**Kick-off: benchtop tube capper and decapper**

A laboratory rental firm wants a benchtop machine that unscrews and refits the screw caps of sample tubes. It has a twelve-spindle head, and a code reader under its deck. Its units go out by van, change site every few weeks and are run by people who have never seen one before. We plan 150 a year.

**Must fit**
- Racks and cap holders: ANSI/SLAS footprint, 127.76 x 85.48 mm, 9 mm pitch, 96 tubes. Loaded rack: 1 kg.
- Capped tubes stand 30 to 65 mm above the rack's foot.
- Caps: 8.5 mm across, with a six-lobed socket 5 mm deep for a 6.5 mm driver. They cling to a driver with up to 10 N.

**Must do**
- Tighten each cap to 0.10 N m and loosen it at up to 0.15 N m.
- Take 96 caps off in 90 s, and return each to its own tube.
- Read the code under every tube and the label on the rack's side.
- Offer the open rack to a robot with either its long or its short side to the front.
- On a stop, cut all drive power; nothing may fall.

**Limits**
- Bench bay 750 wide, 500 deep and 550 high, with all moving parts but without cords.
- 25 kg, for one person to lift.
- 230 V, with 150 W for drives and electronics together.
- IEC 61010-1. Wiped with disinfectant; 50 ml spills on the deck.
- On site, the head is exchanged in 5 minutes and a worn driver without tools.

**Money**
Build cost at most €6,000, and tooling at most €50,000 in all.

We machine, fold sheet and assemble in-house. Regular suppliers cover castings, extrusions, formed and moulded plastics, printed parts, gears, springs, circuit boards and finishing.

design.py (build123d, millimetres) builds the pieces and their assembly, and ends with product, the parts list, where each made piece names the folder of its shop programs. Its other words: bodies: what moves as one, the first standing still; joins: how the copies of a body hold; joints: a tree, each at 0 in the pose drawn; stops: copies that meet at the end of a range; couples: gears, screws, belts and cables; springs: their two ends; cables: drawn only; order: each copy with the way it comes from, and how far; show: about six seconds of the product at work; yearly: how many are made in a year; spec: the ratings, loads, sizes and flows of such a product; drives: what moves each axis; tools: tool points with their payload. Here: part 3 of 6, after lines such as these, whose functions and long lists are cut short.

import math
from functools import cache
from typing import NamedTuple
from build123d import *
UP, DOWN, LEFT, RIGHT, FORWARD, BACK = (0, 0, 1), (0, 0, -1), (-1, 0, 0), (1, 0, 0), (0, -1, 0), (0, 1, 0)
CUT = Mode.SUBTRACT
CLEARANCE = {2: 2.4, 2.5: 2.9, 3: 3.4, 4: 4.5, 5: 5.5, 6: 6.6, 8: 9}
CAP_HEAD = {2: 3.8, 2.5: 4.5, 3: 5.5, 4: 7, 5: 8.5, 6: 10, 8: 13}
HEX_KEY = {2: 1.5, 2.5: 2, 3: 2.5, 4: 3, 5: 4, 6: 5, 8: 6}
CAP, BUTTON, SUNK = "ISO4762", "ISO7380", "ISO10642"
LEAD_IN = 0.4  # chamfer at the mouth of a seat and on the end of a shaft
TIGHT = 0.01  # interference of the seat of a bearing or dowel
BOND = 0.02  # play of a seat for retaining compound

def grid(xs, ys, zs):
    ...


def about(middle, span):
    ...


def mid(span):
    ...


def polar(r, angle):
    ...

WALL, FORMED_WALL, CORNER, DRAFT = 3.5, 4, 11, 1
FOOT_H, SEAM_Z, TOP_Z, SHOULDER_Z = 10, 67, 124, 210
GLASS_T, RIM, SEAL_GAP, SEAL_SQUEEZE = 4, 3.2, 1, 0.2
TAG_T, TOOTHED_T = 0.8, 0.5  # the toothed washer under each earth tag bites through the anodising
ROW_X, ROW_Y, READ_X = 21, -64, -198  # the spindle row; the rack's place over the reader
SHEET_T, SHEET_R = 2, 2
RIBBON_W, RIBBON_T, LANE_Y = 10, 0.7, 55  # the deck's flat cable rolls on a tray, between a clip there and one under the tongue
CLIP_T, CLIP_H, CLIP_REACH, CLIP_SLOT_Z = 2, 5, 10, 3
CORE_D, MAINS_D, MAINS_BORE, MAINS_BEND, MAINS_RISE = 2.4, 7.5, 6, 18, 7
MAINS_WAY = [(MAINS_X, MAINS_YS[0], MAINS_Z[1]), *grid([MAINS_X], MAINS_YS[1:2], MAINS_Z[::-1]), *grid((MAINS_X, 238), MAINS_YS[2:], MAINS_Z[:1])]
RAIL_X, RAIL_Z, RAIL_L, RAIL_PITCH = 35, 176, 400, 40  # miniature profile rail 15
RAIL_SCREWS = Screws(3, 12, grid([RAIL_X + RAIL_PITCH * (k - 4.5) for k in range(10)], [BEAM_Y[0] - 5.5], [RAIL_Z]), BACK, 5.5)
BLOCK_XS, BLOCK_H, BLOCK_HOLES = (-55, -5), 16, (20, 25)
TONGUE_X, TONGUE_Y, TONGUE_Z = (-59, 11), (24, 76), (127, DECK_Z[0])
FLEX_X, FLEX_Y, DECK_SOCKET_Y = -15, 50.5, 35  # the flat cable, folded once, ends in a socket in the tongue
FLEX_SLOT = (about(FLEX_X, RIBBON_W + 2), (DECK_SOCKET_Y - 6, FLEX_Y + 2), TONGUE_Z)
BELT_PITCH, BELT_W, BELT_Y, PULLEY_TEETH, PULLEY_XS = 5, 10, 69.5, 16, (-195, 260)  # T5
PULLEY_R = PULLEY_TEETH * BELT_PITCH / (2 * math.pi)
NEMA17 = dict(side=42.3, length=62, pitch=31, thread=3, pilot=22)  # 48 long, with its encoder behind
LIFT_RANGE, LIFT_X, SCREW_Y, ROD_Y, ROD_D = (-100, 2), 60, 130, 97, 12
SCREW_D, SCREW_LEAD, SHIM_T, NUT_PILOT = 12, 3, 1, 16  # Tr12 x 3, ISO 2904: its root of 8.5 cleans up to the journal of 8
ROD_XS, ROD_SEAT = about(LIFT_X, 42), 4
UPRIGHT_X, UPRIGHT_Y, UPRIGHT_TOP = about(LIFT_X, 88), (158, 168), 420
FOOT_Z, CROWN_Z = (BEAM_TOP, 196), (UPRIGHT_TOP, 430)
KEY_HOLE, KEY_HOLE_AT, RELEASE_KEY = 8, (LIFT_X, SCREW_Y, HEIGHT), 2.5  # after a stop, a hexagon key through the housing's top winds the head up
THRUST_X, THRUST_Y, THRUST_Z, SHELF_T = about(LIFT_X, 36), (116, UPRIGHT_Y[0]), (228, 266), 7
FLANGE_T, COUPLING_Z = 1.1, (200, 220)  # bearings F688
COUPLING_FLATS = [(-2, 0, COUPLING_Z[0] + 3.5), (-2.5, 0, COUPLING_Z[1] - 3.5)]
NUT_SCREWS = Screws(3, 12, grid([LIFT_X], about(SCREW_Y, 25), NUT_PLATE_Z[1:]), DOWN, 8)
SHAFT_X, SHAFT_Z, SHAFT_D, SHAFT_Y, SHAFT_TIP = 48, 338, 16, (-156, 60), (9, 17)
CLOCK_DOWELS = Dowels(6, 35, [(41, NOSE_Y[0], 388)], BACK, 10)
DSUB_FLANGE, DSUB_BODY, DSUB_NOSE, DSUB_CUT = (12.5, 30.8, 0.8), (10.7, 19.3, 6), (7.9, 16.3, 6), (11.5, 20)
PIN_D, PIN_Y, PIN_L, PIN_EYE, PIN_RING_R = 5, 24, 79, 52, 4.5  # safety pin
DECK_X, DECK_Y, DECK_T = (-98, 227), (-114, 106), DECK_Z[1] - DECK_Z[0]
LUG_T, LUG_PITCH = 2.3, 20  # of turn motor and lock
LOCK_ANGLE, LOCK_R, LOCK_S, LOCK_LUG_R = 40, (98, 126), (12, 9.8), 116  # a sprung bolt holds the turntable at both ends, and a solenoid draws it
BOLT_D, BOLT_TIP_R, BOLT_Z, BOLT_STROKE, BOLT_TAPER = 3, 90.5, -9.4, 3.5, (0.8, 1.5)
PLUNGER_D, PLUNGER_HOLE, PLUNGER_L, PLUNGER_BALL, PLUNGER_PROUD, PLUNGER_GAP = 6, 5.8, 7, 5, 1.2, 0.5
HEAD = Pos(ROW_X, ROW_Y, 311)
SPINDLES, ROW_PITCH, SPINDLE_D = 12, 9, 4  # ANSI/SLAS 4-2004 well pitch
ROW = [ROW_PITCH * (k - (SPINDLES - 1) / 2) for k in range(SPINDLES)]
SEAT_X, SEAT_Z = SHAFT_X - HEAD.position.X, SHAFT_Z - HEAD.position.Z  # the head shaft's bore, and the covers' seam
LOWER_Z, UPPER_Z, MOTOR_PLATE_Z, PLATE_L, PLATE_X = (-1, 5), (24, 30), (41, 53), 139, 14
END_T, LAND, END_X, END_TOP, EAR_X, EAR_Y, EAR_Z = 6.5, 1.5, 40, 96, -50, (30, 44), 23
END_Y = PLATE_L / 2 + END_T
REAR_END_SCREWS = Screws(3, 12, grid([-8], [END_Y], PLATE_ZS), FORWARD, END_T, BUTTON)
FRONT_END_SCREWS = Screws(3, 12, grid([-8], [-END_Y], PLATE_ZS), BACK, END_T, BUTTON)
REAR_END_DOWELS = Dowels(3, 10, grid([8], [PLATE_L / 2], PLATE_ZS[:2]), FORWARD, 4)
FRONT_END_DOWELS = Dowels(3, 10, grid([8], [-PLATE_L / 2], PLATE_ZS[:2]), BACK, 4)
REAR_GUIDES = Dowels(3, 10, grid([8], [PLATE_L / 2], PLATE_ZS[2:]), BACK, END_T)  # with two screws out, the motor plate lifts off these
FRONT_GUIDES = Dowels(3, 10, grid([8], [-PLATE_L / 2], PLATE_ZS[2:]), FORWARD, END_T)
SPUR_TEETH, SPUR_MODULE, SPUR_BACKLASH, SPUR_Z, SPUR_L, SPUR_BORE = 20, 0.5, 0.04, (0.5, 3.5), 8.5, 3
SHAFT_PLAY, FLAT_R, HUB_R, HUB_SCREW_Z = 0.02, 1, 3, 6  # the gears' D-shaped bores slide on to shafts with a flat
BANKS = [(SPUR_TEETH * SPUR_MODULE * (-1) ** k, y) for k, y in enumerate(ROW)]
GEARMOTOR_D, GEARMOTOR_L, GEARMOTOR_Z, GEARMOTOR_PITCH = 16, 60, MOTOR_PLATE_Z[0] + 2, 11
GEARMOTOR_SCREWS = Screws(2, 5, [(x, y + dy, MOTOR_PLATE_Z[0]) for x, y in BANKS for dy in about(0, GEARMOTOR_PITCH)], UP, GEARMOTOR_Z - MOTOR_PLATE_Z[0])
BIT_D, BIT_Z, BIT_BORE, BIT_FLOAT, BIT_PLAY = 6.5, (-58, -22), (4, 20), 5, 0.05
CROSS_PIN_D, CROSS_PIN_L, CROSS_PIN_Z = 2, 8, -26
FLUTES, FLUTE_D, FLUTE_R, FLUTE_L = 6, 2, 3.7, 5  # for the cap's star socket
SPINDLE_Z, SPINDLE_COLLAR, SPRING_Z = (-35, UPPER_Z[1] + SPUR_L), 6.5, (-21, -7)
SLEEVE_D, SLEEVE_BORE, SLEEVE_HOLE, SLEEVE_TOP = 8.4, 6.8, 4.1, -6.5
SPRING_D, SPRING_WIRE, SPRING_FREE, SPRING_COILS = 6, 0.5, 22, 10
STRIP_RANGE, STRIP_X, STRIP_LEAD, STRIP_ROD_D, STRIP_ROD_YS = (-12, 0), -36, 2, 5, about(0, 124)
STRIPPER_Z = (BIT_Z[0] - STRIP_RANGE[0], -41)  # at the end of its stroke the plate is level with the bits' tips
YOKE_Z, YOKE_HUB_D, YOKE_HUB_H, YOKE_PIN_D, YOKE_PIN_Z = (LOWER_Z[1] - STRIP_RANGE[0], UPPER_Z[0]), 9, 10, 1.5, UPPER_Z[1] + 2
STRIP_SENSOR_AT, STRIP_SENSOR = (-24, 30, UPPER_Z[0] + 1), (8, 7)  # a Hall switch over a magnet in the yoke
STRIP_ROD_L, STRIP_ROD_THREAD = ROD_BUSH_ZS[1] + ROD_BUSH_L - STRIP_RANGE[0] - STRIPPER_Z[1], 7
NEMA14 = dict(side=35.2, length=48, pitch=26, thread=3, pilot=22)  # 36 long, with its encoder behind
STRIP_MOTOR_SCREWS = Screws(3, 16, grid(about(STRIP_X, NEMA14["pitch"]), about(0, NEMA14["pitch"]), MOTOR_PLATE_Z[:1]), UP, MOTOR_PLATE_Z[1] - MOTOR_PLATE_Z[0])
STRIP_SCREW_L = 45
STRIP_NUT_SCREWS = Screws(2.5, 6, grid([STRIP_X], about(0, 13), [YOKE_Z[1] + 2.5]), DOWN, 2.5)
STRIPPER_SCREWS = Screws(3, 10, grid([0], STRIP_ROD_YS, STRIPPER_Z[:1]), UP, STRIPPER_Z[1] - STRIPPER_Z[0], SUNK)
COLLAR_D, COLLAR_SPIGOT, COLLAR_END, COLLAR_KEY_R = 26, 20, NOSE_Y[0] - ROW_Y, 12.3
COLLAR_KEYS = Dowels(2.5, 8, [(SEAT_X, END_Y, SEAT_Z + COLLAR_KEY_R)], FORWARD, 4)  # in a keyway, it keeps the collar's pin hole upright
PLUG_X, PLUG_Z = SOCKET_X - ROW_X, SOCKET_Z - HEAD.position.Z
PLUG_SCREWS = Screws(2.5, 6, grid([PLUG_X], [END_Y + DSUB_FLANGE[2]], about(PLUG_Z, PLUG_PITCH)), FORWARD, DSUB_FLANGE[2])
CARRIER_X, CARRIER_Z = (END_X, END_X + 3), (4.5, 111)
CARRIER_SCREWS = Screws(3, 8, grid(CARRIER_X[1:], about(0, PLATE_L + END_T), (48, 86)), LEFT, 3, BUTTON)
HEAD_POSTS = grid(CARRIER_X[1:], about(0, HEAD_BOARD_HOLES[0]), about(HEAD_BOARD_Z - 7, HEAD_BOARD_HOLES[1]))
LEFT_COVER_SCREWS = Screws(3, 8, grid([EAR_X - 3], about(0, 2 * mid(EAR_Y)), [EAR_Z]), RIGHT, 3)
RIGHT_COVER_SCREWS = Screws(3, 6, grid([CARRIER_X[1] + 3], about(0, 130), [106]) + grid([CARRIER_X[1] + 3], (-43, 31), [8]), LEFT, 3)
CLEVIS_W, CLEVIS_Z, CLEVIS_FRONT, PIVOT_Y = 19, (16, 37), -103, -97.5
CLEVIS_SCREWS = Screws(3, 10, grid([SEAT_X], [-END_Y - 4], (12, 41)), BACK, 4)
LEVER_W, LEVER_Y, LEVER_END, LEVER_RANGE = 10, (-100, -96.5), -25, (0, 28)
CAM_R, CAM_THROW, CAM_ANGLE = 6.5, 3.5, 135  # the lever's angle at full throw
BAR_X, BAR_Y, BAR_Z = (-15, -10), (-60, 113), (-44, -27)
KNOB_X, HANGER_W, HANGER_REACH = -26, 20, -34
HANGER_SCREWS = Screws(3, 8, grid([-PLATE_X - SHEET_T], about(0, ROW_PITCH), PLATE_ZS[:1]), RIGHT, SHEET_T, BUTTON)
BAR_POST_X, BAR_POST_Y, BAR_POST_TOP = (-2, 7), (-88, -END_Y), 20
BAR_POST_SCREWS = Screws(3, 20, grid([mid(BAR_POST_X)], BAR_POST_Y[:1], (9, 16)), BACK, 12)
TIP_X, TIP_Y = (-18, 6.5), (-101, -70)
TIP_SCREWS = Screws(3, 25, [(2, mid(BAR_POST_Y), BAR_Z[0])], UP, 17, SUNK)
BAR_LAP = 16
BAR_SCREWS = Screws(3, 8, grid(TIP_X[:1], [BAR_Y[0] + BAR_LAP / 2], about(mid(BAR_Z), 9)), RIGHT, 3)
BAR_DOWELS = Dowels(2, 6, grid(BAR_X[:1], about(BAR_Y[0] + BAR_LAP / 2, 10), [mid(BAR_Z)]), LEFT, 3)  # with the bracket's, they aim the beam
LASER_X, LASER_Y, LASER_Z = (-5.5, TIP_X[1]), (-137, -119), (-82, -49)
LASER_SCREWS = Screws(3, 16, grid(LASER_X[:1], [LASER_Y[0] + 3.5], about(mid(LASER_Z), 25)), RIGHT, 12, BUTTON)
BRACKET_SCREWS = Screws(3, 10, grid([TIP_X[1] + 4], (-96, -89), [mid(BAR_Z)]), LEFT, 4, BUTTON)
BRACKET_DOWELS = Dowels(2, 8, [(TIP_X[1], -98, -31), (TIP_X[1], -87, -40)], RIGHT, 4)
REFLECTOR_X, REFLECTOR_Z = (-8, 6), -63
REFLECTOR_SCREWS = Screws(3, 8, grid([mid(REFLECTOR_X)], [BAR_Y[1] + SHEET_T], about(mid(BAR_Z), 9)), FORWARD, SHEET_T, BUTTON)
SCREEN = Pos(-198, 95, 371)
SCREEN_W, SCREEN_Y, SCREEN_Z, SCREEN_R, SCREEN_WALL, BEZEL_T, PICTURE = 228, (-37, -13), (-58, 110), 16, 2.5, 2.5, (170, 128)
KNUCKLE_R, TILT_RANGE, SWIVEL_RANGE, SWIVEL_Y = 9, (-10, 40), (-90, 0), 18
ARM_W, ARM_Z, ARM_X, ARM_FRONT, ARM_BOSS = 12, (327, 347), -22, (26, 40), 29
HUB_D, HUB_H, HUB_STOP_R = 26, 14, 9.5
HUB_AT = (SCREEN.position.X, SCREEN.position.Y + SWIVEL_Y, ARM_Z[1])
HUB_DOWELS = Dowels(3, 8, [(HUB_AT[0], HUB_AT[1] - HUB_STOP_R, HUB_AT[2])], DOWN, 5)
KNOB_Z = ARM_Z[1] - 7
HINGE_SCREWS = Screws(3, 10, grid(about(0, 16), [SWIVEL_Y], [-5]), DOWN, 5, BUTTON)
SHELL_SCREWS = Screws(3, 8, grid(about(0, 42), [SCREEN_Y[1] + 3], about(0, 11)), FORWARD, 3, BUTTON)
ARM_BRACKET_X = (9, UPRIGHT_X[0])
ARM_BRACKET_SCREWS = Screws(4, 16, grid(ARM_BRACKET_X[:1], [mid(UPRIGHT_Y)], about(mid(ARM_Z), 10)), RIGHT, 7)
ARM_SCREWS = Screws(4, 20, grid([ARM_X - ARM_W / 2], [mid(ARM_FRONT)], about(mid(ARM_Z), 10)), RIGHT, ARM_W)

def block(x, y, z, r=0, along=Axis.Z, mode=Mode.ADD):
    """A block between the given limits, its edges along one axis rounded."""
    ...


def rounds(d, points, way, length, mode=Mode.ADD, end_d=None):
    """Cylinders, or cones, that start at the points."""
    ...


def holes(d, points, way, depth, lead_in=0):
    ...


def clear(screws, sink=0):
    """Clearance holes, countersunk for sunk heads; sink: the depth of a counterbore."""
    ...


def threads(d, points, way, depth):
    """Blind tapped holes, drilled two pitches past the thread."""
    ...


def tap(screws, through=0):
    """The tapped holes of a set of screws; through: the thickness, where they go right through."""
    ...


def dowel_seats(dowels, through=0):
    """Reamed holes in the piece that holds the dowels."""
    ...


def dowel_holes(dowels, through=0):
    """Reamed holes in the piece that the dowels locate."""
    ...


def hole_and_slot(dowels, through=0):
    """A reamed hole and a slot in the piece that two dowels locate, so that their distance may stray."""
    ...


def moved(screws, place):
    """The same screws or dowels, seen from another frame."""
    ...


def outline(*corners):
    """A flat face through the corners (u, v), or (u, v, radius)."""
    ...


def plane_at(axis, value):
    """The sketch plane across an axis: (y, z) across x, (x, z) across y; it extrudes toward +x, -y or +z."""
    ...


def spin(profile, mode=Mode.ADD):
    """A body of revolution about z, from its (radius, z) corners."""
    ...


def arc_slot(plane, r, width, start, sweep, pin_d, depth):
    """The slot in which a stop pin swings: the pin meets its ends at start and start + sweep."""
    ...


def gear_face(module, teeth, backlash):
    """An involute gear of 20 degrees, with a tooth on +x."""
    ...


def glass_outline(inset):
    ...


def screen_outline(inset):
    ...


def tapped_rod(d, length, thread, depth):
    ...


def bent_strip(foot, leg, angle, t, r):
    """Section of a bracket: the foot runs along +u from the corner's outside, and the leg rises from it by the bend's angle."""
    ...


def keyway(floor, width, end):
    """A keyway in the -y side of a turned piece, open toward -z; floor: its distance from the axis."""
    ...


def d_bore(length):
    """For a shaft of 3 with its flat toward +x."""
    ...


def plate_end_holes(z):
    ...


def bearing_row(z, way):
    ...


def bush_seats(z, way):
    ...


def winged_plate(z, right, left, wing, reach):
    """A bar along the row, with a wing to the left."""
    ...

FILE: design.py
def make_upper_plate():
    with BuildPart() as plate:
        winged_plate(UPPER_Z, PLATE_X, -PLATE_X, EAR_Y[1], EAR_X)
        for _, y, _ in LEFT_COVER_SCREWS.seats:  # ears for the cover's screws
            block((EAR_X, EAR_X + 10), about(y, 7), (EAR_Z - 3, UPPER_Z[0]), 1)
        bearing_row(UPPER_Z, DOWN)
        holes(YOKE_HUB_D + 1, grid([0], STRIP_ROD_YS, UPPER_Z[:1]), UP, UPPER_Z[1] - UPPER_Z[0])
        holes(20, [(STRIP_X, 0, UPPER_Z[0])], UP, UPPER_Z[1] - UPPER_Z[0])
        holes(STRIP_SENSOR[0], [STRIP_SENSOR_AT], UP, UPPER_Z[1] - STRIP_SENSOR_AT[2])
        plate_end_holes(UPPER_Z)
        tap(LEFT_COVER_SCREWS)
    return plate.part

def make_motor_plate():
    thick = MOTOR_PLATE_Z[1] - MOTOR_PLATE_Z[0]
    with BuildPart() as plate:
        winged_plate(MOTOR_PLATE_Z, 20, -20, 18, STRIP_X - 19)
        holes(GEARMOTOR_D + 0.1, [(x, y, MOTOR_PLATE_Z[1]) for x, y in BANKS], DOWN, MOTOR_PLATE_Z[1] - GEARMOTOR_Z)
        holes(5, [(x, y, MOTOR_PLATE_Z[0]) for x, y in BANKS], UP, thick)
        holes(NEMA14["pilot"] + 0.1, [(STRIP_X, 0, MOTOR_PLATE_Z[0])], UP, thick)
        bush_seats(MOTOR_PLATE_Z, DOWN)
        with BuildSketch(plane_at("z", MOTOR_PLATE_Z[0])):
            with Locations(*[guides.seats[0][:2] for guides in (REAR_GUIDES, FRONT_GUIDES)]):
                SlotOverall(11, REAR_GUIDES.d + 0.05, rotation=90)
        extrude(amount=thick, mode=CUT)
        clear(GEARMOTOR_SCREWS)
        clear(STRIP_MOTOR_SCREWS)
        plate_end_holes(MOTOR_PLATE_Z)
    return plate.part


def end_plate(side, screws, dowels, guides):
    """Its two lands set the heights of the three plates."""
    face, outer = side * PLATE_L / 2, side * END_Y
    with BuildSketch(plane_at("y", max(face, outer))) as plan:
        add(outline((-PLATE_X, LOWER_Z[0], 2), (PLATE_X + 2, LOWER_Z[0], 2), (PLATE_X + 2, 6, 4), (END_X, 6), (END_X, END_TOP), (-PLATE_X, END_TOP, 3)))
    extrude(plan.sketch, END_T)
    for z in ((LOWER_Z[1], UPPER_Z[0]), (UPPER_Z[1] + 0.05, MOTOR_PLATE_Z[0])):
        block((-PLATE_X, PLATE_X), sorted((face, face - side * LAND)), z)
    holes(YOKE_PIN_D + 1.1, [(0, outer, YOKE_PIN_Z)], (0, -side, 0), END_T + LAND)  # the yoke's pin is driven in through here
    clear(screws)
    dowel_holes(dowels, END_T)
    dowel_seats(guides, END_T)
    tap(CARRIER_SCREWS._replace(seats=[p for p in CARRIER_SCREWS.seats if p[1] * side > 0]))


def make_rear_end_plate():
    with BuildPart() as plate:
        end_plate(1, REAR_END_SCREWS, REAR_END_DOWELS, REAR_GUIDES)
        holes(COLLAR_SPIGOT, [(SEAT_X, END_Y, SEAT_Z)], FORWARD, END_T, LEAD_IN)
        block(about(PLUG_X, DSUB_CUT[0]), (END_Y - END_T, END_Y), about(PLUG_Z, DSUB_CUT[1]), 3, Axis.Y, CUT)
        holes(CLOCK_DOWELS.d + 0.1, [(x, END_Y, z) for x, _, z in moved(CLOCK_DOWELS, HEAD.inverse()).seats], FORWARD, END_T, LEAD_IN)
        tap(PLUG_SCREWS, END_T)
        dowel_seats(COLLAR_KEYS, END_T)
    return plate.part


def make_front_end_plate():
    with BuildPart() as plate:
        end_plate(-1, FRONT_END_SCREWS, FRONT_END_DOWELS, FRONT_GUIDES)
        block((14, 28), (-END_Y, END_T - END_Y), (52, 82), 5, Axis.Y, CUT)
        holes(SHAFT_D + 0.03, [(SEAT_X, -PLATE_L / 2, SEAT_Z)], FORWARD, END_T, LEAD_IN)
        tap(CLEVIS_SCREWS, END_T)
        tap(BAR_POST_SCREWS, END_T + LAND)
    return plate.part


COLLAR_L, COLLAR_BORE = COLLAR_END - PLATE_L / 2, SHAFT_D + 0.03
COLLAR_PROFILE = [(COLLAR_BORE / 2 + LEAD_IN, 0), (COLLAR_SPIGOT / 2 - LEAD_IN, 0), ((COLLAR_SPIGOT - BOND) / 2, LEAD_IN), ((COLLAR_SPIGOT - BOND) / 2, END_T), (COLLAR_D / 2, END_T),
                  (COLLAR_D / 2, COLLAR_L - LEAD_IN), (COLLAR_D / 2 - LEAD_IN, COLLAR_L), (COLLAR_BORE / 2 + 1, COLLAR_L), (COLLAR_BORE / 2, COLLAR_L - 1), (COLLAR_BORE / 2, LEAD_IN)]


COLLAR_KEYWAY = (COLLAR_KEY_R - COLLAR_KEYS.d / 2 - 0.3, COLLAR_KEYS.d, END_T + COLLAR_KEYS.length - COLLAR_KEYS.deep + 1.5)  # floor, width, end


def make_head_collar():
    with BuildPart() as collar:
        spin(COLLAR_PROFILE)
        keyway(*COLLAR_KEYWAY)
        holes(PIN_D + 0.1, [(0, 0, PIN_Y - ROW_Y - PLATE_L / 2)], FORWARD, COLLAR_D)
    return collar.part


STEM_R, JOURNAL_R, NECK_END, RING_LAND_R = (BIT_BORE[0] - BIT_PLAY) / 2, (SPINDLE_D - BOND) / 2, (SPUR_BORE - SHAFT_PLAY) / 2, 2.5
SPINDLE_PROFILE = [(0, SPINDLE_Z[0]), (STEM_R - LEAD_IN, SPINDLE_Z[0]), (STEM_R, SPINDLE_Z[0] + LEAD_IN), (STEM_R, SPRING_Z[1]), (SPINDLE_COLLAR / 2, SPRING_Z[1]),
                   (SPINDLE_COLLAR / 2, LOWER_Z[0] - 0.5), (RING_LAND_R, LOWER_Z[0] - 0.5), (RING_LAND_R, LOWER_Z[0]), (JOURNAL_R, LOWER_Z[0]), (JOURNAL_R, UPPER_Z[1] - 0.2), (JOURNAL_R - 0.2, UPPER_Z[1]),
                   (NECK_END, UPPER_Z[1]), (NECK_END, SPINDLE_Z[1] - 0.3), (NECK_END - 0.3, SPINDLE_Z[1]), (0, SPINDLE_Z[1])]


def make_spindle():
    """It slides up through both bearings, without force, until its collar meets the lower one."""
    with BuildPart() as spindle:
        spin(SPINDLE_PROFILE)
        block((FLAT_R, SPINDLE_D), about(0, SPINDLE_D), (UPPER_Z[1], SPINDLE_Z[1]), mode=CUT)
        holes(CROSS_PIN_D - TIGHT, [(-SPINDLE_D, 0, CROSS_PIN_Z)], RIGHT, 2 * SPINDLE_D)
    return spindle.part


SPUR_TIP, SPUR_MOUTH = SPUR_MODULE * (SPUR_TEETH + 2) / 2, SPUR_BORE / 2 + 0.2
SPUR_PROFILE = [(SPUR_MOUTH, 0), (RING_LAND_R, 0), (RING_LAND_R, SPUR_Z[0]), (SPUR_TIP, SPUR_Z[0]), (SPUR_TIP, SPUR_Z[1]), (HUB_R, SPUR_Z[1]), (HUB_R, SPUR_L - 0.5), (RING_LAND_R, SPUR_L),
                (SPUR_MOUTH, SPUR_L), (FLAT_R, SPUR_L - SPUR_MOUTH + FLAT_R), (FLAT_R, SPUR_MOUTH - FLAT_R)]


def make_spur_gear():
    """Neighbours are fitted opposite ways up, so that their teeth lie on two levels; the flat carries the torque, and the set screw only keeps the gear on."""
    with BuildPart() as gear:
        spin([(min(r, HUB_R), z) for r, z in SPUR_PROFILE if (r, z) != (SPUR_TIP, SPUR_Z[1])])
        extrude(plane_at("z", SPUR_Z[0]) * (gear_face(SPUR_MODULE, SPUR_TEETH, SPUR_BACKLASH) - Face(Wire.make_circle(RING_LAND_R))), SPUR_Z[1] - SPUR_Z[0], dir=UP)
        d_bore(SPUR_L)
        holes(2, [(0, 0, HUB_SCREW_Z)], RIGHT, HUB_R)
    return gear.part


BIT_PROFILE = [(0, BIT_Z[0]), (BIT_D / 2 - 0.8, BIT_Z[0]), (BIT_D / 2, BIT_Z[0] + 0.8), (BIT_D / 2, BIT_Z[1] - 0.2), (BIT_D / 2 - 0.2, BIT_Z[1]), (0, BIT_Z[1])]
PIN_SLOT_W, PIN_SLOT_Z = CROSS_PIN_D + 2 * BIT_PLAY, (CROSS_PIN_Z - BIT_FLOAT + BIT_PLAY, CROSS_PIN_Z - BIT_PLAY)
BIT_NOTCH_Z = PIN_SLOT_Z[1] - CROSS_PIN_D - BIT_PLAY


def make_bit():
    """Its slot drives both ways over the whole float. The way off the pin lies at the slot's other end, against the sense of unscrewing, and the sleeve's tangs shut it."""
    with BuildPart() as bit:
        spin(BIT_PROFILE)
        holes(BIT_BORE[0], [(0, 0, BIT_Z[1])], DOWN, BIT_BORE[1], 0.2)
        with BuildSketch(Plane.YZ):
            with Locations((0, mid(PIN_SLOT_Z))):
                SlotCenterToCenter(PIN_SLOT_Z[1] - PIN_SLOT_Z[0], PIN_SLOT_W, rotation=90)
        extrude(amount=BIT_D, both=True, mode=CUT)
        for side in (-1, 1):  # notches
            block(sorted((-side * PIN_SLOT_W / 2, side * BIT_D)), sorted((-side * PIN_SLOT_W / 2, -side * BIT_D)), (BIT_NOTCH_Z, BIT_Z[1]), mode=CUT)
        holes(FLUTE_D, [(*polar(FLUTE_R, 360 * k / FLUTES), BIT_Z[0]) for k in range(FLUTES)], UP, FLUTE_L)
    return bit.part


TANG_X, TANG_Y, TANG_Z = BIT_PLAY - PIN_SLOT_W / 2, -BIT_PLAY - PIN_SLOT_W / 2, (BIT_NOTCH_Z + 0.5, BIT_Z[1])
SLEEVE_LIFT = LOWER_Z[0] - SLEEVE_TOP
SLEEVE_PROFILE = [(SLEEVE_HOLE / 2, TANG_Z[0]), (SLEEVE_D / 2 - LEAD_IN, TANG_Z[0]), (SLEEVE_D / 2, TANG_Z[0] + LEAD_IN), (SLEEVE_D / 2, SLEEVE_TOP - 0.2), (SLEEVE_D / 2 - 0.2, SLEEVE_TOP),
                  (SLEEVE_BORE / 2, SLEEVE_TOP), (SLEEVE_BORE / 2, SPRING_Z[0]), (SLEEVE_HOLE / 2, SPRING_Z[0])]


def make_spring_sleeve():
    """The spring holds it on the bit, so that it floats with it; only when it is slid up by hand can the bit be turned off its pin."""
    with BuildPart() as sleeve:
        spin(SLEEVE_PROFILE)
        block(about(0, 2 * SLEEVE_D), (TANG_Y, -TANG_Y), TANG_Z, mode=CUT)
        for side in (-1, 1):
            block(sorted((side * TANG_X, -side * SLEEVE_D)), sorted((0, -side * SLEEVE_D)), TANG_Z, mode=CUT)
    return sleeve.part


def make_bit_spring():
    with BuildPart() as spring:
        rounds(SPRING_D, [(0, 0, 0)], UP, SPRING_Z[1] - SPRING_Z[0])
        holes(SPRING_D - 2 * SPRING_WIRE, [(0, 0, 0)], UP, SPRING_Z[1] - SPRING_Z[0])
    return spring.part


def make_stripper_plate():
    with BuildPart() as plate:
        block(about(0, 13), about(0, STRIP_ROD_YS[1] * 2 + 10), STRIPPER_Z, 3)
        holes(BIT_D + 0.5, grid([0], ROW, STRIPPER_Z[:1]), UP, STRIPPER_Z[1] - STRIPPER_Z[0])
        clear(STRIPPER_SCREWS)
    return plate.part


STRIP_ROD_R, ROD_PIN_Z = (STRIP_ROD_D - TIGHT) / 2, YOKE_PIN_Z - STRIPPER_Z[1]
STRIP_ROD_PROFILE = [(0, 0), (STRIP_ROD_R - 0.3, 0), (STRIP_ROD_R, 0.3), (STRIP_ROD_R, STRIP_ROD_L - LEAD_IN), (STRIP_ROD_R - LEAD_IN, STRIP_ROD_L), (0, STRIP_ROD_L)]


def make_stripper_rod():
    with BuildPart() as rod:
        spin(STRIP_ROD_PROFILE)
        threads(STRIPPER_SCREWS.d, [(0, 0, 0)], UP, STRIP_ROD_THREAD)
        holes(YOKE_PIN_D, [(0, -STRIP_ROD_D, ROD_PIN_Z)], BACK, 2 * STRIP_ROD_D)  # along the row, where the rod's bending leaves no stress
    return rod.part


def make_stripper_yoke():
    """The nut pushes beside the row; the deep plate and its long hubs pass that moment to the rods, which have a ball bush on either side of them."""
    thick, end = YOKE_Z[1] - YOKE_Z[0], STRIP_ROD_YS[1]
    with BuildPart() as yoke:
        with BuildSketch(plane_at("z", YOKE_Z[0])):
            half = [(-4, end - 7, 3.5), (5, end - 7, 2), (5, end + 5, 2), (-12, end + 5, 4), (STRIP_X - 9, 10, 4)]
            add(outline(*half, *[(x, -y, r) for x, y, r in half[::-1]]))
        extrude(amount=thick)
        rounds(YOKE_HUB_D, grid([0], STRIP_ROD_YS, YOKE_Z[1:]), UP, YOKE_HUB_H)
        holes(STRIP_ROD_D, grid([0], STRIP_ROD_YS, YOKE_Z[:1]), UP, thick + YOKE_HUB_H, 0.3)
        holes(YOKE_PIN_D, [(0, y - YOKE_HUB_D, YOKE_PIN_Z) for y in STRIP_ROD_YS], BACK, 2 * YOKE_HUB_D)
        holes(4.1, [(*STRIP_SENSOR_AT[:2], YOKE_Z[1])], DOWN, 2)
        holes(8.1, [(STRIP_X, 0, YOKE_Z[0])], UP, thick)
        tap(STRIP_NUT_SCREWS, thick)
    return yoke.part


def make_board_carrier():
    ear, sill = END_Y - 18, END_TOP
    with BuildPart() as carrier:
        with BuildSketch(plane_at("x", CARRIER_X[0])):
            half = [(END_Y + 1.5, CARRIER_Z[0], 3), (END_Y + 1.5, sill, 3), (END_Y - 6, CARRIER_Z[1], 3), (ear, CARRIER_Z[1], 3), (ear, sill, 3)]
            add(outline(*half, *[(-y, z, r) for y, z, r in half[::-1]]))
            with Locations((0, 52)):
                RectangleRounded(104, 64, 8, mode=CUT)
        extrude(amount=CARRIER_X[1] - CARRIER_X[0])
        clear(CARRIER_SCREWS)
        holes(3, HEAD_POSTS, LEFT, CARRIER_X[1] - CARRIER_X[0])
        tap(RIGHT_COVER_SCREWS, CARRIER_X[1] - CARRIER_X[0])
    return carrier.part


def make_clevis():
    x, slot = about(SEAT_X, CLEVIS_W), about(SEAT_X, LEVER_W + 0.2)
    with BuildPart() as clevis:
        block(x, (-END_Y - CLEVIS_SCREWS.grip, -END_Y), (8, 45))
        block(x, (CLEVIS_FRONT, -END_Y), CLEVIS_Z)
        block(slot, (CLEVIS_FRONT, LEVER_Y[1]), CLEVIS_Z, mode=CUT)  # the hanging lever rests on this step
        block(slot, (CLEVIS_FRONT, PIVOT_Y + CAM_R + CAM_THROW + 0.5), (CLEVIS_Z[0] + 4, CLEVIS_Z[1]), mode=CUT)
        holes(SHAFT_TIP[0] + 0.5, [(SEAT_X, -END_Y, SEAT_Z)], FORWARD, 16)
        holes(3 - TIGHT, [(x[0], PIVOT_Y, SEAT_Z)], RIGHT, CLEVIS_W)
        clear(CLEVIS_SCREWS)
    return clevis.part


def make_release_lever():
    """Lifted, its cam meets the shaft's end; with the safety pin out it goes on to its full throw, and draws the head 4.5 off its socket."""
    with BuildPart() as lever:
        with BuildSketch(plane_at("x", -LEVER_W / 2)) as side:
            with Locations(polar(CAM_THROW, CAM_ANGLE)):
                Circle(CAM_R)
            add(outline((LEVER_Y[0] - PIVOT_Y, LEVER_END - SEAT_Z, 1), (LEVER_Y[1] - PIVOT_Y, LEVER_END - SEAT_Z, 1), (LEVER_Y[1] - PIVOT_Y, 0), (LEVER_Y[0] - PIVOT_Y, 0)))
            fillet(side.vertices().filter_by_position(Axis.Y, -CAM_R, 0), 2)
        extrude(amount=LEVER_W)
        holes(3.1, [(-LEVER_W / 2, 0, 0)], RIGHT, LEVER_W)
    return lever.part


def make_sensor_bar():
    lug, jog = about(0, HANGER_W), (STRIP_ROD_YS[1] + 8, BAR_Y[1] - 13)
    with BuildPart() as bar:
        with BuildSketch(plane_at("z", BAR_Z[0])):
            add(outline((BAR_X[0], BAR_Y[0]), (BAR_X[1], BAR_Y[0]), (BAR_X[1], jog[0], 3), (REFLECTOR_X[1], jog[0], 2), (REFLECTOR_X[1], BAR_Y[1]), (REFLECTOR_X[0], BAR_Y[1]),
                        (REFLECTOR_X[0], jog[1], 3), (BAR_X[0], jog[1], 2), (BAR_X[0], lug[1], 3), (HANGER_REACH + 2, lug[1], 4), (HANGER_REACH + 2, lug[0], 4), (BAR_X[0], lug[0], 3)))
        extrude(amount=BAR_Z[1] - BAR_Z[0])
        threads(4, [(KNOB_X, 0, BAR_Z[1])], DOWN, 10)
        tap(BAR_SCREWS, BAR_X[1] - BAR_X[0])
        hole_and_slot(BAR_DOWELS, BAR_X[1] - BAR_X[0])
        tap(REFLECTOR_SCREWS)
    return bar.part


def make_bar_tip():
    with BuildPart() as tip:
        with BuildSketch(plane_at("z", BAR_Z[0])):
            add(outline((TIP_X[0], BAR_Y[0] + BAR_LAP), (TIP_X[0], TIP_Y[0] + 12, 4), (BAR_X[1], TIP_Y[0], 4), (TIP_X[1], TIP_Y[0]), (TIP_X[1], TIP_Y[1]), (BAR_X[0], TIP_Y[1], 3), (BAR_X[0], BAR_Y[0] + BAR_LAP)))
        extrude(amount=BAR_Z[1] - BAR_Z[0])
        clear(TIP_SCREWS)
        clear(BAR_SCREWS)
        tap(BRACKET_SCREWS)
        dowel_seats(BAR_DOWELS, BAR_SCREWS.grip)
        hole_and_slot(BRACKET_DOWELS)
    return tip.part


def make_bar_post():
    with BuildPart() as post:
        block(BAR_POST_X, BAR_POST_Y, (BAR_Z[1], BAR_POST_TOP))
        clear(BAR_POST_SCREWS)
        tap(TIP_SCREWS)
    return post.part


HANGER = Location((-PLATE_X, 0, BAR_Z[1]), (0, 0, 180))


def make_bar_hanger():
    with BuildPart() as hanger:
        with BuildSketch(plane_at("y", 0)):
            add(bent_strip(-HANGER_REACH - PLATE_X, LOWER_Z[1] - BAR_Z[1], 90, SHEET_T, SHEET_R))
        extrude(amount=HANGER_W / 2, both=True)
        holes(CLEARANCE[4], [(-KNOB_X - PLATE_X, 0, 0)], UP, SHEET_T)
        clear(moved(HANGER_SCREWS, HANGER.inverse()))
    return hanger.part


def make_laser_bracket():
    rear, leg = TIP_Y[0] + 17, (LASER_Y[0], LASER_Y[1] + 3)
    with BuildPart() as bracket:
        with BuildSketch(plane_at("x", TIP_X[1])):
            add(outline((rear, BAR_Z[0], 1), (rear, BAR_Z[1], 1), (leg[1], BAR_Z[1], 2), (leg[1], BAR_Z[1] - 7, 2), (leg[0], BAR_Z[1] - 7, 2), (leg[0], LASER_Z[0], 2), (leg[1], LASER_Z[0], 2), (leg[1], BAR_Z[0], 2)))
        extrude(amount=BRACKET_SCREWS.grip)
        clear(BRACKET_SCREWS)
        tap(LASER_SCREWS, BRACKET_SCREWS.grip)
        dowel_seats(BRACKET_DOWELS, BRACKET_SCREWS.grip)
    return bracket.part


def make_reflector_holder():
    with BuildPart() as holder:
        block(REFLECTOR_X, (BAR_Y[1], BAR_Y[1] + SHEET_T), (REFLECTOR_Z - 6, BAR_Z[1]), 1, Axis.Y)
        clear(REFLECTOR_SCREWS)
    return holder.part


# ---------------------------------------------------------------- screen arm
def make_arm_bracket():
    with BuildPart() as bracket:
        with BuildSketch(plane_at("z", ARM_Z[0])):
            add(outline((ARM_X + ARM_W / 2, ARM_FRONT[0]), (ARM_BRACKET_X[1], ARM_FRONT[0], 3), (ARM_BRACKET_X[1], UPRIGHT_Y[1]), (ARM_BRACKET_X[0], UPRIGHT_Y[1]),
                        (ARM_BRACKET_X[0], ARM_FRONT[1], 3), (ARM_X + ARM_W / 2, ARM_FRONT[1])))
        extrude(amount=ARM_Z[1] - ARM_Z[0])
        clear(ARM_BRACKET_SCREWS)
        tap(ARM_SCREWS)
    return bracket.part


def make_screen_arm():
    x, y = about(ARM_X, ARM_W), about(HUB_AT[1], ARM_W)
    (left, right), (front, back) = about(HUB_AT[0], ARM_BOSS), about(HUB_AT[1], ARM_BOSS)
    with BuildPart() as arm:
        with BuildSketch(plane_at("z", ARM_Z[0])):
            add(outline((x[0], ARM_FRONT[0]), (x[1], ARM_FRONT[0]), (x[1], y[1], 8), (right, y[1], 3.5), (right, back, 4), (left, back, 6), (left, front, 6), (right, front, 4), (right, y[0], 3.5), (x[0], y[0], 8)))
        extrude(amount=ARM_Z[1] - ARM_Z[0])
        holes(8.03, [HUB_AT], DOWN, ARM_Z[1] - ARM_Z[0], LEAD_IN)
        holes(14, [(*HUB_AT[:2], ARM_Z[0])], UP, 8.1)
        holes(4, [(*HUB_AT[:2], KNOB_Z)], BACK, ARM_BOSS / 2)
        clear(ARM_SCREWS)
        dowel_seats(HUB_DOWELS)
    return arm.part


HUB_PROFILE = [(0, 0), (HUB_D / 2 - LEAD_IN, 0), (HUB_D / 2, LEAD_IN), (HUB_D / 2, HUB_H - LEAD_IN), (HUB_D / 2 - LEAD_IN, HUB_H), (0, HUB_H)]


def make_swivel_hub():
    with BuildPart() as hub:
        spin(HUB_PROFILE)
        holes(6, [(0, 0, 0)], UP, HUB_H)
        arc_slot(Plane.XY, HUB_STOP_R, 3.3, -90, -SWIVEL_RANGE[0], HUB_DOWELS.d, 3.5)
        tap(moved(HINGE_SCREWS, Pos(*HUB_AT).inverse() * SCREEN))
    return hub.part


# ---------------------------------------------------------------- bought: fasteners
def hex_socket(z, af, depth):
    extrude(Face(Wire.make_polygon([(*polar(af / math.sqrt(3), 60 * k), z) for k in range(6)])), depth, dir=DOWN, mode=CUT)


def hex_bar(af, z):
    extrude(Face(Wire.make_polygon([(*polar(af / math.sqrt(3), 60 * k), z[0]) for k in range(6)])), z[1] - z[0], dir=UP)


@cache
def make_screw(head, d, length):
    r, tip = d / 2, 0.12 * d
    crown = {CAP: [(r, 0), (CAP_HEAD[d] / 2, 0), (CAP_HEAD[d] / 2, 0.9 * d), (CAP_HEAD[d] / 2 - 0.1 * d, d)],
             BUTTON: [(r, 0), (min(0.95 * d, 5.25), 0), (min(0.95 * d, 5.25), 0.1 * d), (0.75 * d, 0.36 * d), (0.42 * d, 0.55 * d)],
             SUNK: [(r, -0.62 * d), (1.12 * d, 0)]}[head]
    with BuildPart() as screw:
        spin([(0, -length), (r - tip, -length), (r, tip - length), *crown, (0, crown[-1][1])])
        hex_socket(crown[-1][1], HEX_KEY[d] if head == CAP else {3: 2, 4: 2.5, 6: 4}[d], 0.55 * d if head == CAP else 0.35 * d)
    return screw.part


@cache
def make_dowel(d, length):
    with BuildPart() as dowel:
        spin([(0, 0), (0.4 * d, 0), (d / 2, 0.1 * d), (d / 2, length - 0.1 * d), (0.4 * d, length), (0, length)])
    return dowel.part


@cache
def make_ring(bore, d, high):
    """Washers, bushes, inserts and the rings of bearings."""
    with BuildPart() as ring:
        spin([(bore / 2, 0), (d / 2, 0), (d / 2, high), (bore / 2, high)])
    return ring.part


@cache
def make_lock_nut(d):
    af, body, high = {3: (5.5, 2.4, 4), 4: (7, 3.2, 5), 5: (8, 4.7, 6.2)}[d]
    with BuildPart() as nut:
        add(make_nut(d, af, body))
        spin([(d / 2, body), (0.47 * af, body), (0.4 * af, high), (d / 2, high)])
    return nut.part


def make_nut(d, af, high):
    with BuildPart() as nut:
        hex_bar(af, (0, high))
        holes(d, [(0, 0, 0)], UP, high)
    return nut.part


@cache
def make_standoff(high, af=5.5):
    with BuildPart() as standoff:
        hex_bar(af, (0, high))
        rounds(3, [(0, 0, 0)], DOWN, 6)
        holes(3, [(0, 0, high)], DOWN, 4.5)
    return standoff.part


@cache
def make_shoulder_screw(d, length, thread, reach, head, high):
    with BuildPart() as screw:
        spin([(0, -reach), (thread / 2, -reach), (thread / 2, 0), (d / 2 - 0.01, 0), (d / 2 - 0.01, length), (head / 2, length), (head / 2, length + high), (0, length + high)])
        hex_socket(length + high, d / 2, 0.6 * high)
    return screw.part


@cache
def make_thumb_screw(length, collar, head, high):
    with BuildPart() as screw:
        spin([(0, -length), (2, -length), (2, 0), (4, 0), (4, collar), (head / 2, collar), (head / 2, high - 0.5), (head / 2 - 0.5, high), (0, high)])
        holes(1, [(*polar(head / 2 + 0.1, 15 * k), collar) for k in range(24)], UP, high)
    return screw.part


def make_insert():
    with BuildPart() as insert:
        spin([(1.5, -6), (2, -6), (2, 0), (1.5, 0)])
    return insert.part


def make_foot():
    with BuildPart() as foot:
        spin([(0, -FOOT_H), (8.4, -FOOT_H), (10, -1.5), (10, 0), (3, 0), (3, 15), (0, 15)])
    return foot.part


@cache
def make_disc(d, high):
    with BuildPart() as disc:
        rounds(d, [(0, 0, 0)], UP, high)
    return disc.part


def make_slab(x, y, z):
    with BuildPart() as slab:
        block(about(0, x), about(0, y), (0, z))
    return slab.part


def make_plunger():
    with BuildPart() as plunger:
        rounds(PLUNGER_D, [(0, 0, 0)], DOWN, PLUNGER_L)
        add(Solid.make_sphere(PLUNGER_BALL / 2, Plane((0, 0, PLUNGER_PROUD - PLUNGER_BALL / 2))))
    return plunger.part


def make_pin_ring():
    return Solid.make_torus(PIN_RING_R, 0.5)


def make_grommet(hole, wall, bore):
    r = hole / 2
    with BuildPart() as grommet:
        spin([(bore / 2, 1.5), (r + 2, 1.5), (r + 2, 0), (r, 0), (r, -wall), (r + 1, -wall), (r + 1, -wall - 1.5), (bore / 2, -wall - 1.5)])
    return grommet.part


def make_deck_socket():
    """Its rim lies on the tongue, under the deck's board."""
    rim = [about(mid(side), side[1] - side[0] + 2) for side in FLEX_SLOT[:2]]
    with BuildPart() as socket:
        block(*FLEX_SLOT, 2.5)
        block(*rim, (TONGUE_Z[1], TONGUE_Z[1] + 0.5), 3)
        block(about(FLEX_X, 8), about(DECK_SOCKET_Y, 7.5), (TONGUE_Z[0] + 0.5, TONGUE_Z[1] + 0.5), mode=CUT)
    return socket.part


def make_cable_clip():
    """Its screw is on the origin, and the flat cable runs along x."""
    with BuildPart() as clip:
        block(about(0, 8), (-3.5, CLIP_REACH), (0, CLIP_T))
        block(about(0, 8), about(CLIP_REACH, RIBBON_W + 3), (0, CLIP_H))
        block(about(0, 8), about(CLIP_REACH, RIBBON_W + 0.2), about(CLIP_SLOT_Z, RIBBON_T + 0.1), mode=CUT)
        holes(CLEARANCE[3], [(0, 0, 0)], UP, CLIP_T)
    return clip.part


def make_cable_clamp(d, rise):
    """Its screw is on the origin, and the round cable runs along x."""
    start = [(-4, CLIP_REACH, rise)]
    with BuildPart() as clamp:
        block(about(0, 8), (-3.5, CLIP_REACH), (0, CLIP_T))
        block(about(0, 8), about(CLIP_REACH, d + 3), (0, rise))
        rounds(d + 3, start, RIGHT, 8)
        holes(d, start, RIGHT, 8)
        holes(CLEARANCE[3], [(0, 0, 0)], UP, CLIP_T)
    return clamp.part


def mains_way():
    return FilletPolyline(MAINS_WAY, radius=MAINS_BEND).wire()


def make_mains_sleeve():
    way = mains_way()
    with BuildPart() as sleeve:
        with BuildSketch(Plane(MAINS_WAY[0], z_dir=FORWARD)):
            Circle(MAINS_D / 2)
            Circle(MAINS_BORE / 2, mode=CUT)
        sweep(path=way)
    return sleeve.part


def make_blanking_plug():
    r = KEY_HOLE / 2
    with BuildPart() as plug:
        spin([(0, 0), (r - 1.5, 0), (r - 1.5, -WALL - 1.5), (r - 0.5, -WALL - 1.5), (r + 0.6, -WALL), (r, -WALL), (r, 0), (r + 1.5, 0), (r + 1, 0.8), (0, 0.8)])
    return plug.part


def make_lanyard_eye():
    with BuildPart() as eye:
        rounds(7, [(0, 0, 0)], UP, TAG_T)
        block((2, 7), about(0, 3), (0, TAG_T))
        block((6, 12), about(0, 3), (0, 2.6), 0.8, Axis.X)
        holes(3.2, [(0, 0, 0)], UP, TAG_T)
    return eye.part


def make_earth_tag():
    with BuildPart() as tag:
        rounds(8, [(0, 0, 0)], UP, TAG_T)
        block(about(0, 4), (-10, -3), (0, TAG_T))
        block(about(0, 4), (-16, -7), (0, 4))
        holes(4.3, [(0, 0, 0)], UP, 1)
    return tag.part


# ---------------------------------------------------------------- bought: drives and guides
def nema_holes(size):
    return grid(about(0, size["pitch"]), about(0, size["pitch"]), [0])

def stepper(size):
    """Flange on z = 0, shaft toward +z, socket toward -y."""
    side = about(0, size["side"])
    with BuildPart() as motor:
        block(side, side, (-size["length"], 0))
        chamfer(motor.edges().filter_by(Axis.Z), size["side"] / 10)
        rounds(size["pilot"], [(0, 0, 0)], UP, 2)
        block(about(0, 14), (side[0] - 4, side[0]), (3 - size["length"], 9 - size["length"]))
        holes(size["thread"], nema_holes(size), DOWN, 4.5)
        holes(5.1, [(0, 0, 2)], DOWN, 9)
    return motor.part


def make_nema17():
    return stepper(NEMA17)


def make_nema14():
    return stepper(NEMA14)


def make_nema17_shaft():
    with BuildPart() as shaft:
        spin([(0, -6.9), (2.5, -6.9), (2.5, 23.7), (2.2, 24), (0, 24)])
        block(about(0, 5), (2, 3), (9, 24), mode=CUT)
    return shaft.part


def make_strip_screw():
    with BuildPart() as screw:
        spin([(0, -6.9), (2.5, -6.9), (2.5, STRIP_SCREW_L - 0.5), (2, STRIP_SCREW_L), (0, STRIP_SCREW_L)])
    return screw.part


def make_strip_nut():
    with BuildPart() as nut:
        spin([(2.55, -2.5), (4, -2.5), (4, 0), (9, 0), (9, 2.5), (4, 2.5), (4, 10), (2.55, 10)])
        holes(CLEARANCE[2.5], [(0, y, 0) for _, y, _ in STRIP_NUT_SCREWS.seats], UP, 2.5)
    return nut.part


SHAFT_SUNK = 5.9  # in the gearbox


def make_gearmotor():
    with BuildPart() as motor:
        r = GEARMOTOR_D / 2
        spin([(0, 0), (r, 0), (r, 22), (r - 0.3, 22), (r - 0.3, 50), (r - 0.8, 50), (r - 0.8, GEARMOTOR_L), (0, GEARMOTOR_L)])
        holes(SPUR_BORE + 0.1, [(0, 0, 0)], UP, 6)
        holes(2, grid([0], about(0, GEARMOTOR_PITCH), [0]), UP, 3.6)
    return motor.part


def make_d_shaft(length):
    with BuildPart() as shaft:
        rounds(SPUR_BORE - SHAFT_PLAY, [(0, 0, 0)], UP, length + SHAFT_SUNK)
        block((FLAT_R, SPUR_BORE), about(0, SPUR_BORE), (0, length), mode=CUT)
    return shaft.part


def make_turn_motor():
    """Worm gearbox with its output downward on the origin, two lugs, and the motor toward +x."""
    with BuildPart() as motor:
        block((-6, 12), about(0, 12), (0, 9.8), 2)
        block((12, 37), about(0, 12), (0, 9.8), 3, Axis.X)
        block(about(22, 7), about(0, 27), (0, LUG_T), 3)
        holes(CLEARANCE[2.5], grid([22], about(0, LUG_PITCH), [0]), UP, LUG_T)
        holes(SPUR_BORE + 0.1, [(0, 0, 0)], UP, 6)
    return motor.part


ARMATURE_D, ARMATURE_R = 5, (104, 112)


def make_lock_case():
    """It lies along +x, about the turntable's axis."""
    lug = (-DECK_T - LUG_T, -DECK_T)
    with BuildPart() as case:
        block(LOCK_R, about(0, LOCK_S[0]), about(BOLT_Z, LOCK_S[1]), 1, Axis.X)
        block(about(LOCK_LUG_R, 7), about(0, LUG_PITCH + 7), lug, 3)
        holes(CLEARANCE[2.5], grid([LOCK_LUG_R], about(0, LUG_PITCH), lug[:1]), UP, LUG_T)
        holes(BOLT_D + 0.05, [(LOCK_R[0], 0, BOLT_Z)], RIGHT, ARMATURE_R[0] - LOCK_R[0])
        holes(ARMATURE_D + 0.1, [(ARMATURE_R[0], 0, BOLT_Z)], RIGHT, ARMATURE_R[1] - ARMATURE_R[0] + BOLT_STROKE)
    return case.part


def make_lock_bolt():
    with BuildPart() as bolt:
        spin([(0, BOLT_TIP_R), (BOLT_D / 2 - BOLT_TAPER[0], BOLT_TIP_R), (BOLT_D / 2, BOLT_TIP_R + BOLT_TAPER[1]), (BOLT_D / 2, ARMATURE_R[0]), (ARMATURE_D / 2, ARMATURE_R[0]), (ARMATURE_D / 2, ARMATURE_R[1]), (0, ARMATURE_R[1])])
    return bolt.part


def rail_section(play):
    w, n = 7.5 + play, 6.3 + play
    half = [(w, -play), (w, 4.5), (n, 5.8), (n, 6.8), (w, 8), (w, 9.5 + play), (w - 0.5, 10 + play)]
    return Plane.YZ * outline(*half, *[(-u, v) for u, v in half[::-1]])


def make_rail():
    with BuildPart() as rail:
        extrude(rail_section(0), RAIL_L / 2, both=True)
        spots = [(x - RAIL_X, 0, 10) for x, _, _ in RAIL_SCREWS.seats]
        holes(3.5, spots, DOWN, 10)
        holes(6, spots, DOWN, 4.5)
    return rail.part


def make_rail_block():
    with BuildPart() as carriage:
        block(about(0, 26.7), about(0, 32), (4, BLOCK_H))
        block(about(0, 42), about(0, 31), (4.3, BLOCK_H - 0.5))
        extrude(rail_section(0.04), 30, both=True, mode=CUT)
        holes(3, grid(about(0, BLOCK_HOLES[0]), about(0, BLOCK_HOLES[1]), [BLOCK_H]), DOWN, 4)
    return carriage.part


def toothed_wheel():
    """T5, 16 teeth, between two flanges; the belt's middle lies on z = 0."""
    rounds(28, [(0, 0, -7.5), (0, 0, 6)], UP, 1.5)
    with BuildSketch(plane_at("z", -6)) as teeth:
        Circle(PULLEY_R - 0.5)
        with PolarLocations(PULLEY_R - 0.42, PULLEY_TEETH, 180 / PULLEY_TEETH):
            Polygon((0.3, 1.7), (-1.95, 0.9), (-1.95, -0.9), (0.3, -1.7), align=None, mode=CUT)
    extrude(teeth.sketch, 12, dir=UP)


def make_pulley():
    with BuildPart() as pulley:
        toothed_wheel()
        rounds(18, [(0, 0, 7.5)], UP, 6)
        holes(5, [(0, 0, -7.5)], UP, 21)
        holes(4, [(0, 0, 10)], BACK, 9)
    return pulley.part


def make_set_screw(d=4, length=6):
    with BuildPart() as screw:
        spin([(0, -length), (0.38 * d, -length), (d / 2, 0.12 * d - length), (d / 2, 0), (0, 0)])
        hex_socket(0, {2: 0.9, 4: 2}[d], 0.4 * length)
    return screw.part


def make_idler():
    with BuildPart() as idler:
        toothed_wheel()
        holes(9.05, [(0, 0, -7.5)], UP, 15)
    return idler.part


def make_idler_sleeve():
    with BuildPart() as sleeve:
        spin([(2.55, -8.5), (6, -8.5), (6, -7.65), (4.5, -7.65), (4.5, 7.65), (6, 7.65), (6, 8.5), (2.55, 8.5)])
    return sleeve.part


def make_belt():
    span, wrap = PULLEY_XS[1] - PULLEY_XS[0], math.pi * PULLEY_R

    def spot(s, h):
        lap, s = divmod(s, span + wrap)
        x, y = (s, PULLEY_R + h) if s < span else (span + (PULLEY_R + h) * math.sin((s - span) / PULLEY_R), (PULLEY_R + h) * math.cos((s - span) / PULLEY_R))
        return (span - x, -y) if lap else (x, y)

    tooth = [(-1.325, -0.5), (-0.888, -1.7), (0.888, -1.7), (1.325, -0.5)]
    with BuildPart() as belt:
        with BuildSketch(plane_at("z", -BELT_W / 2)):
            with Locations((span / 2, 0)):
                SlotCenterToCenter(span, 2 * PULLEY_R + 1)
            add(outline(*[spot((k + 0.5) * BELT_PITCH + u, h) for k in range(2 * span // BELT_PITCH + PULLEY_TEETH) for u, h in tooth]), mode=CUT)
        extrude(amount=BELT_W)
    return belt.part


LIFT_ROD_L = CROWN_Z[0] - FOOT_Z[1] + 2 * ROD_SEAT


def make_lift_rod():
    return tapped_rod(ROD_D, LIFT_ROD_L, 5, 12)


SCREW_FOOT, SCREW_SHOULDER = FOOT_Z[0] + 25, THRUST_Z[1] + FLANGE_T + SHIM_T


def make_lead_screw():
    top = CROWN_Z[0]
    with BuildPart() as screw:
        spin([(0, SCREW_FOOT), (3, SCREW_FOOT), (3, COUPLING_Z[1]), (4, COUPLING_Z[1]), (4, SCREW_SHOULDER), (SCREW_D / 2, SCREW_SHOULDER), (SCREW_D / 2, top - 1), (2.5, top - 1), (2.5, top + 6), (0, top + 6)])
        block((-4, COUPLING_FLATS[1][0]), about(0, 6), (SCREW_FOOT, COUPLING_Z[1]), mode=CUT)
        hex_socket(top + 6, RELEASE_KEY, 4)
    return screw.part


def make_lead_nut():
    bore = SCREW_D / 2 + 0.05
    with BuildPart() as nut:
        spin([(bore, -20), (9, -20), (9, -5), (16, -5), (16, 0), (NUT_PILOT / 2, 0), (NUT_PILOT / 2, 4), (bore, 4)])
        holes(NUT_SCREWS.d, [(0, y - SCREW_Y, 0) for _, y, _ in NUT_SCREWS.seats], DOWN, 5)
    return nut.part


def make_flanged_ring():
    with BuildPart() as ring:
        spin([(5.35, FLANGE_T - 5), (8, FLANGE_T - 5), (8, 0), (9, 0), (9, FLANGE_T), (5.35, FLANGE_T)])
    return ring.part


def make_coupling():
    with BuildPart() as coupling:
        spin([(2.5, 0), (9.5, 0), (9.5, 7), (7, 7), (7, 13), (9.5, 13), (9.5, 20), (3, 20), (3, 10.5), (2.5, 10.5)])
        holes(4, [(0, 0, z - COUPLING_Z[0]) for _, _, z in COUPLING_FLATS], LEFT, 10)
    return coupling.part


def make_hinge_base():
    with BuildPart() as base:
        rounds(2 * KNUCKLE_R, [(-5, 0, 0)], RIGHT, 10)
        block(about(0, 10), (0, 12), (-10, -1))
        block(about(0, 23), (KNUCKLE_R + 1, SWIVEL_Y + 8), (-10, -5), 3)
        rounds(2, [(5, 0, 6)], RIGHT, 3)  # stop pin
        holes(6, [(-5, 0, 0)], RIGHT, 10)
        clear(HINGE_SCREWS)
    return base.part


def make_hinge_leaf():
    back = SCREEN_Y[1] + SHELL_SCREWS.grip
    with BuildPart() as leaf:
        block(about(0, 52), (SCREEN_Y[1], back), about(0, 19), 3, Axis.Y)
        for x in (-13, 5):
            rounds(2 * KNUCKLE_R, [(x, 0, 0)], RIGHT, 8)
            block((x, x + 8), (back, 0), about(0, 14))
        arc_slot(plane_at("x", 5), 6, 2.2, 90 + TILT_RANGE[0], TILT_RANGE[1] - TILT_RANGE[0], 2, 3.5)
        holes(6.04, [(-13, 0, 0)], RIGHT, 26)
        clear(SHELL_SCREWS)
    return leaf.part


def make_hinge_pin():
    with BuildPart() as pin:
        spin([(0, -14.5), (6.5, -14.5), (6.5, -13), (3, -13), (3, 13), (6.5, 13), (6.5, 14.5), (0, 14.5)])
        hex_socket(14.5, 2.5, 2)
    return pin.part


# ---------------------------------------------------------------- bought: glass, optics and electrics
def make_top_plate():
    with BuildPart() as glass:
        extrude(glass_outline(RIM + SEAL_GAP), GLASS_T)
    return glass.part


def make_glass_seal():
    """It is squeezed in the band's opening all round, so that spills stay on top."""
    with BuildPart() as seal:
        extrude(glass_outline(RIM - SEAL_SQUEEZE) - glass_outline(RIM + SEAL_GAP), GLASS_T, dir=UP)
    return seal.part


def make_touch_glass():
    with BuildPart() as glass:
        extrude(plane_at("y", SCREEN_Y[0] + BEZEL_T) * screen_outline(0), BEZEL_T, dir=FORWARD)
        block(about(0, PICTURE[0]), SCREEN_Y, about(mid(SCREEN_Z), PICTURE[1]), mode=CUT)
    return glass.part
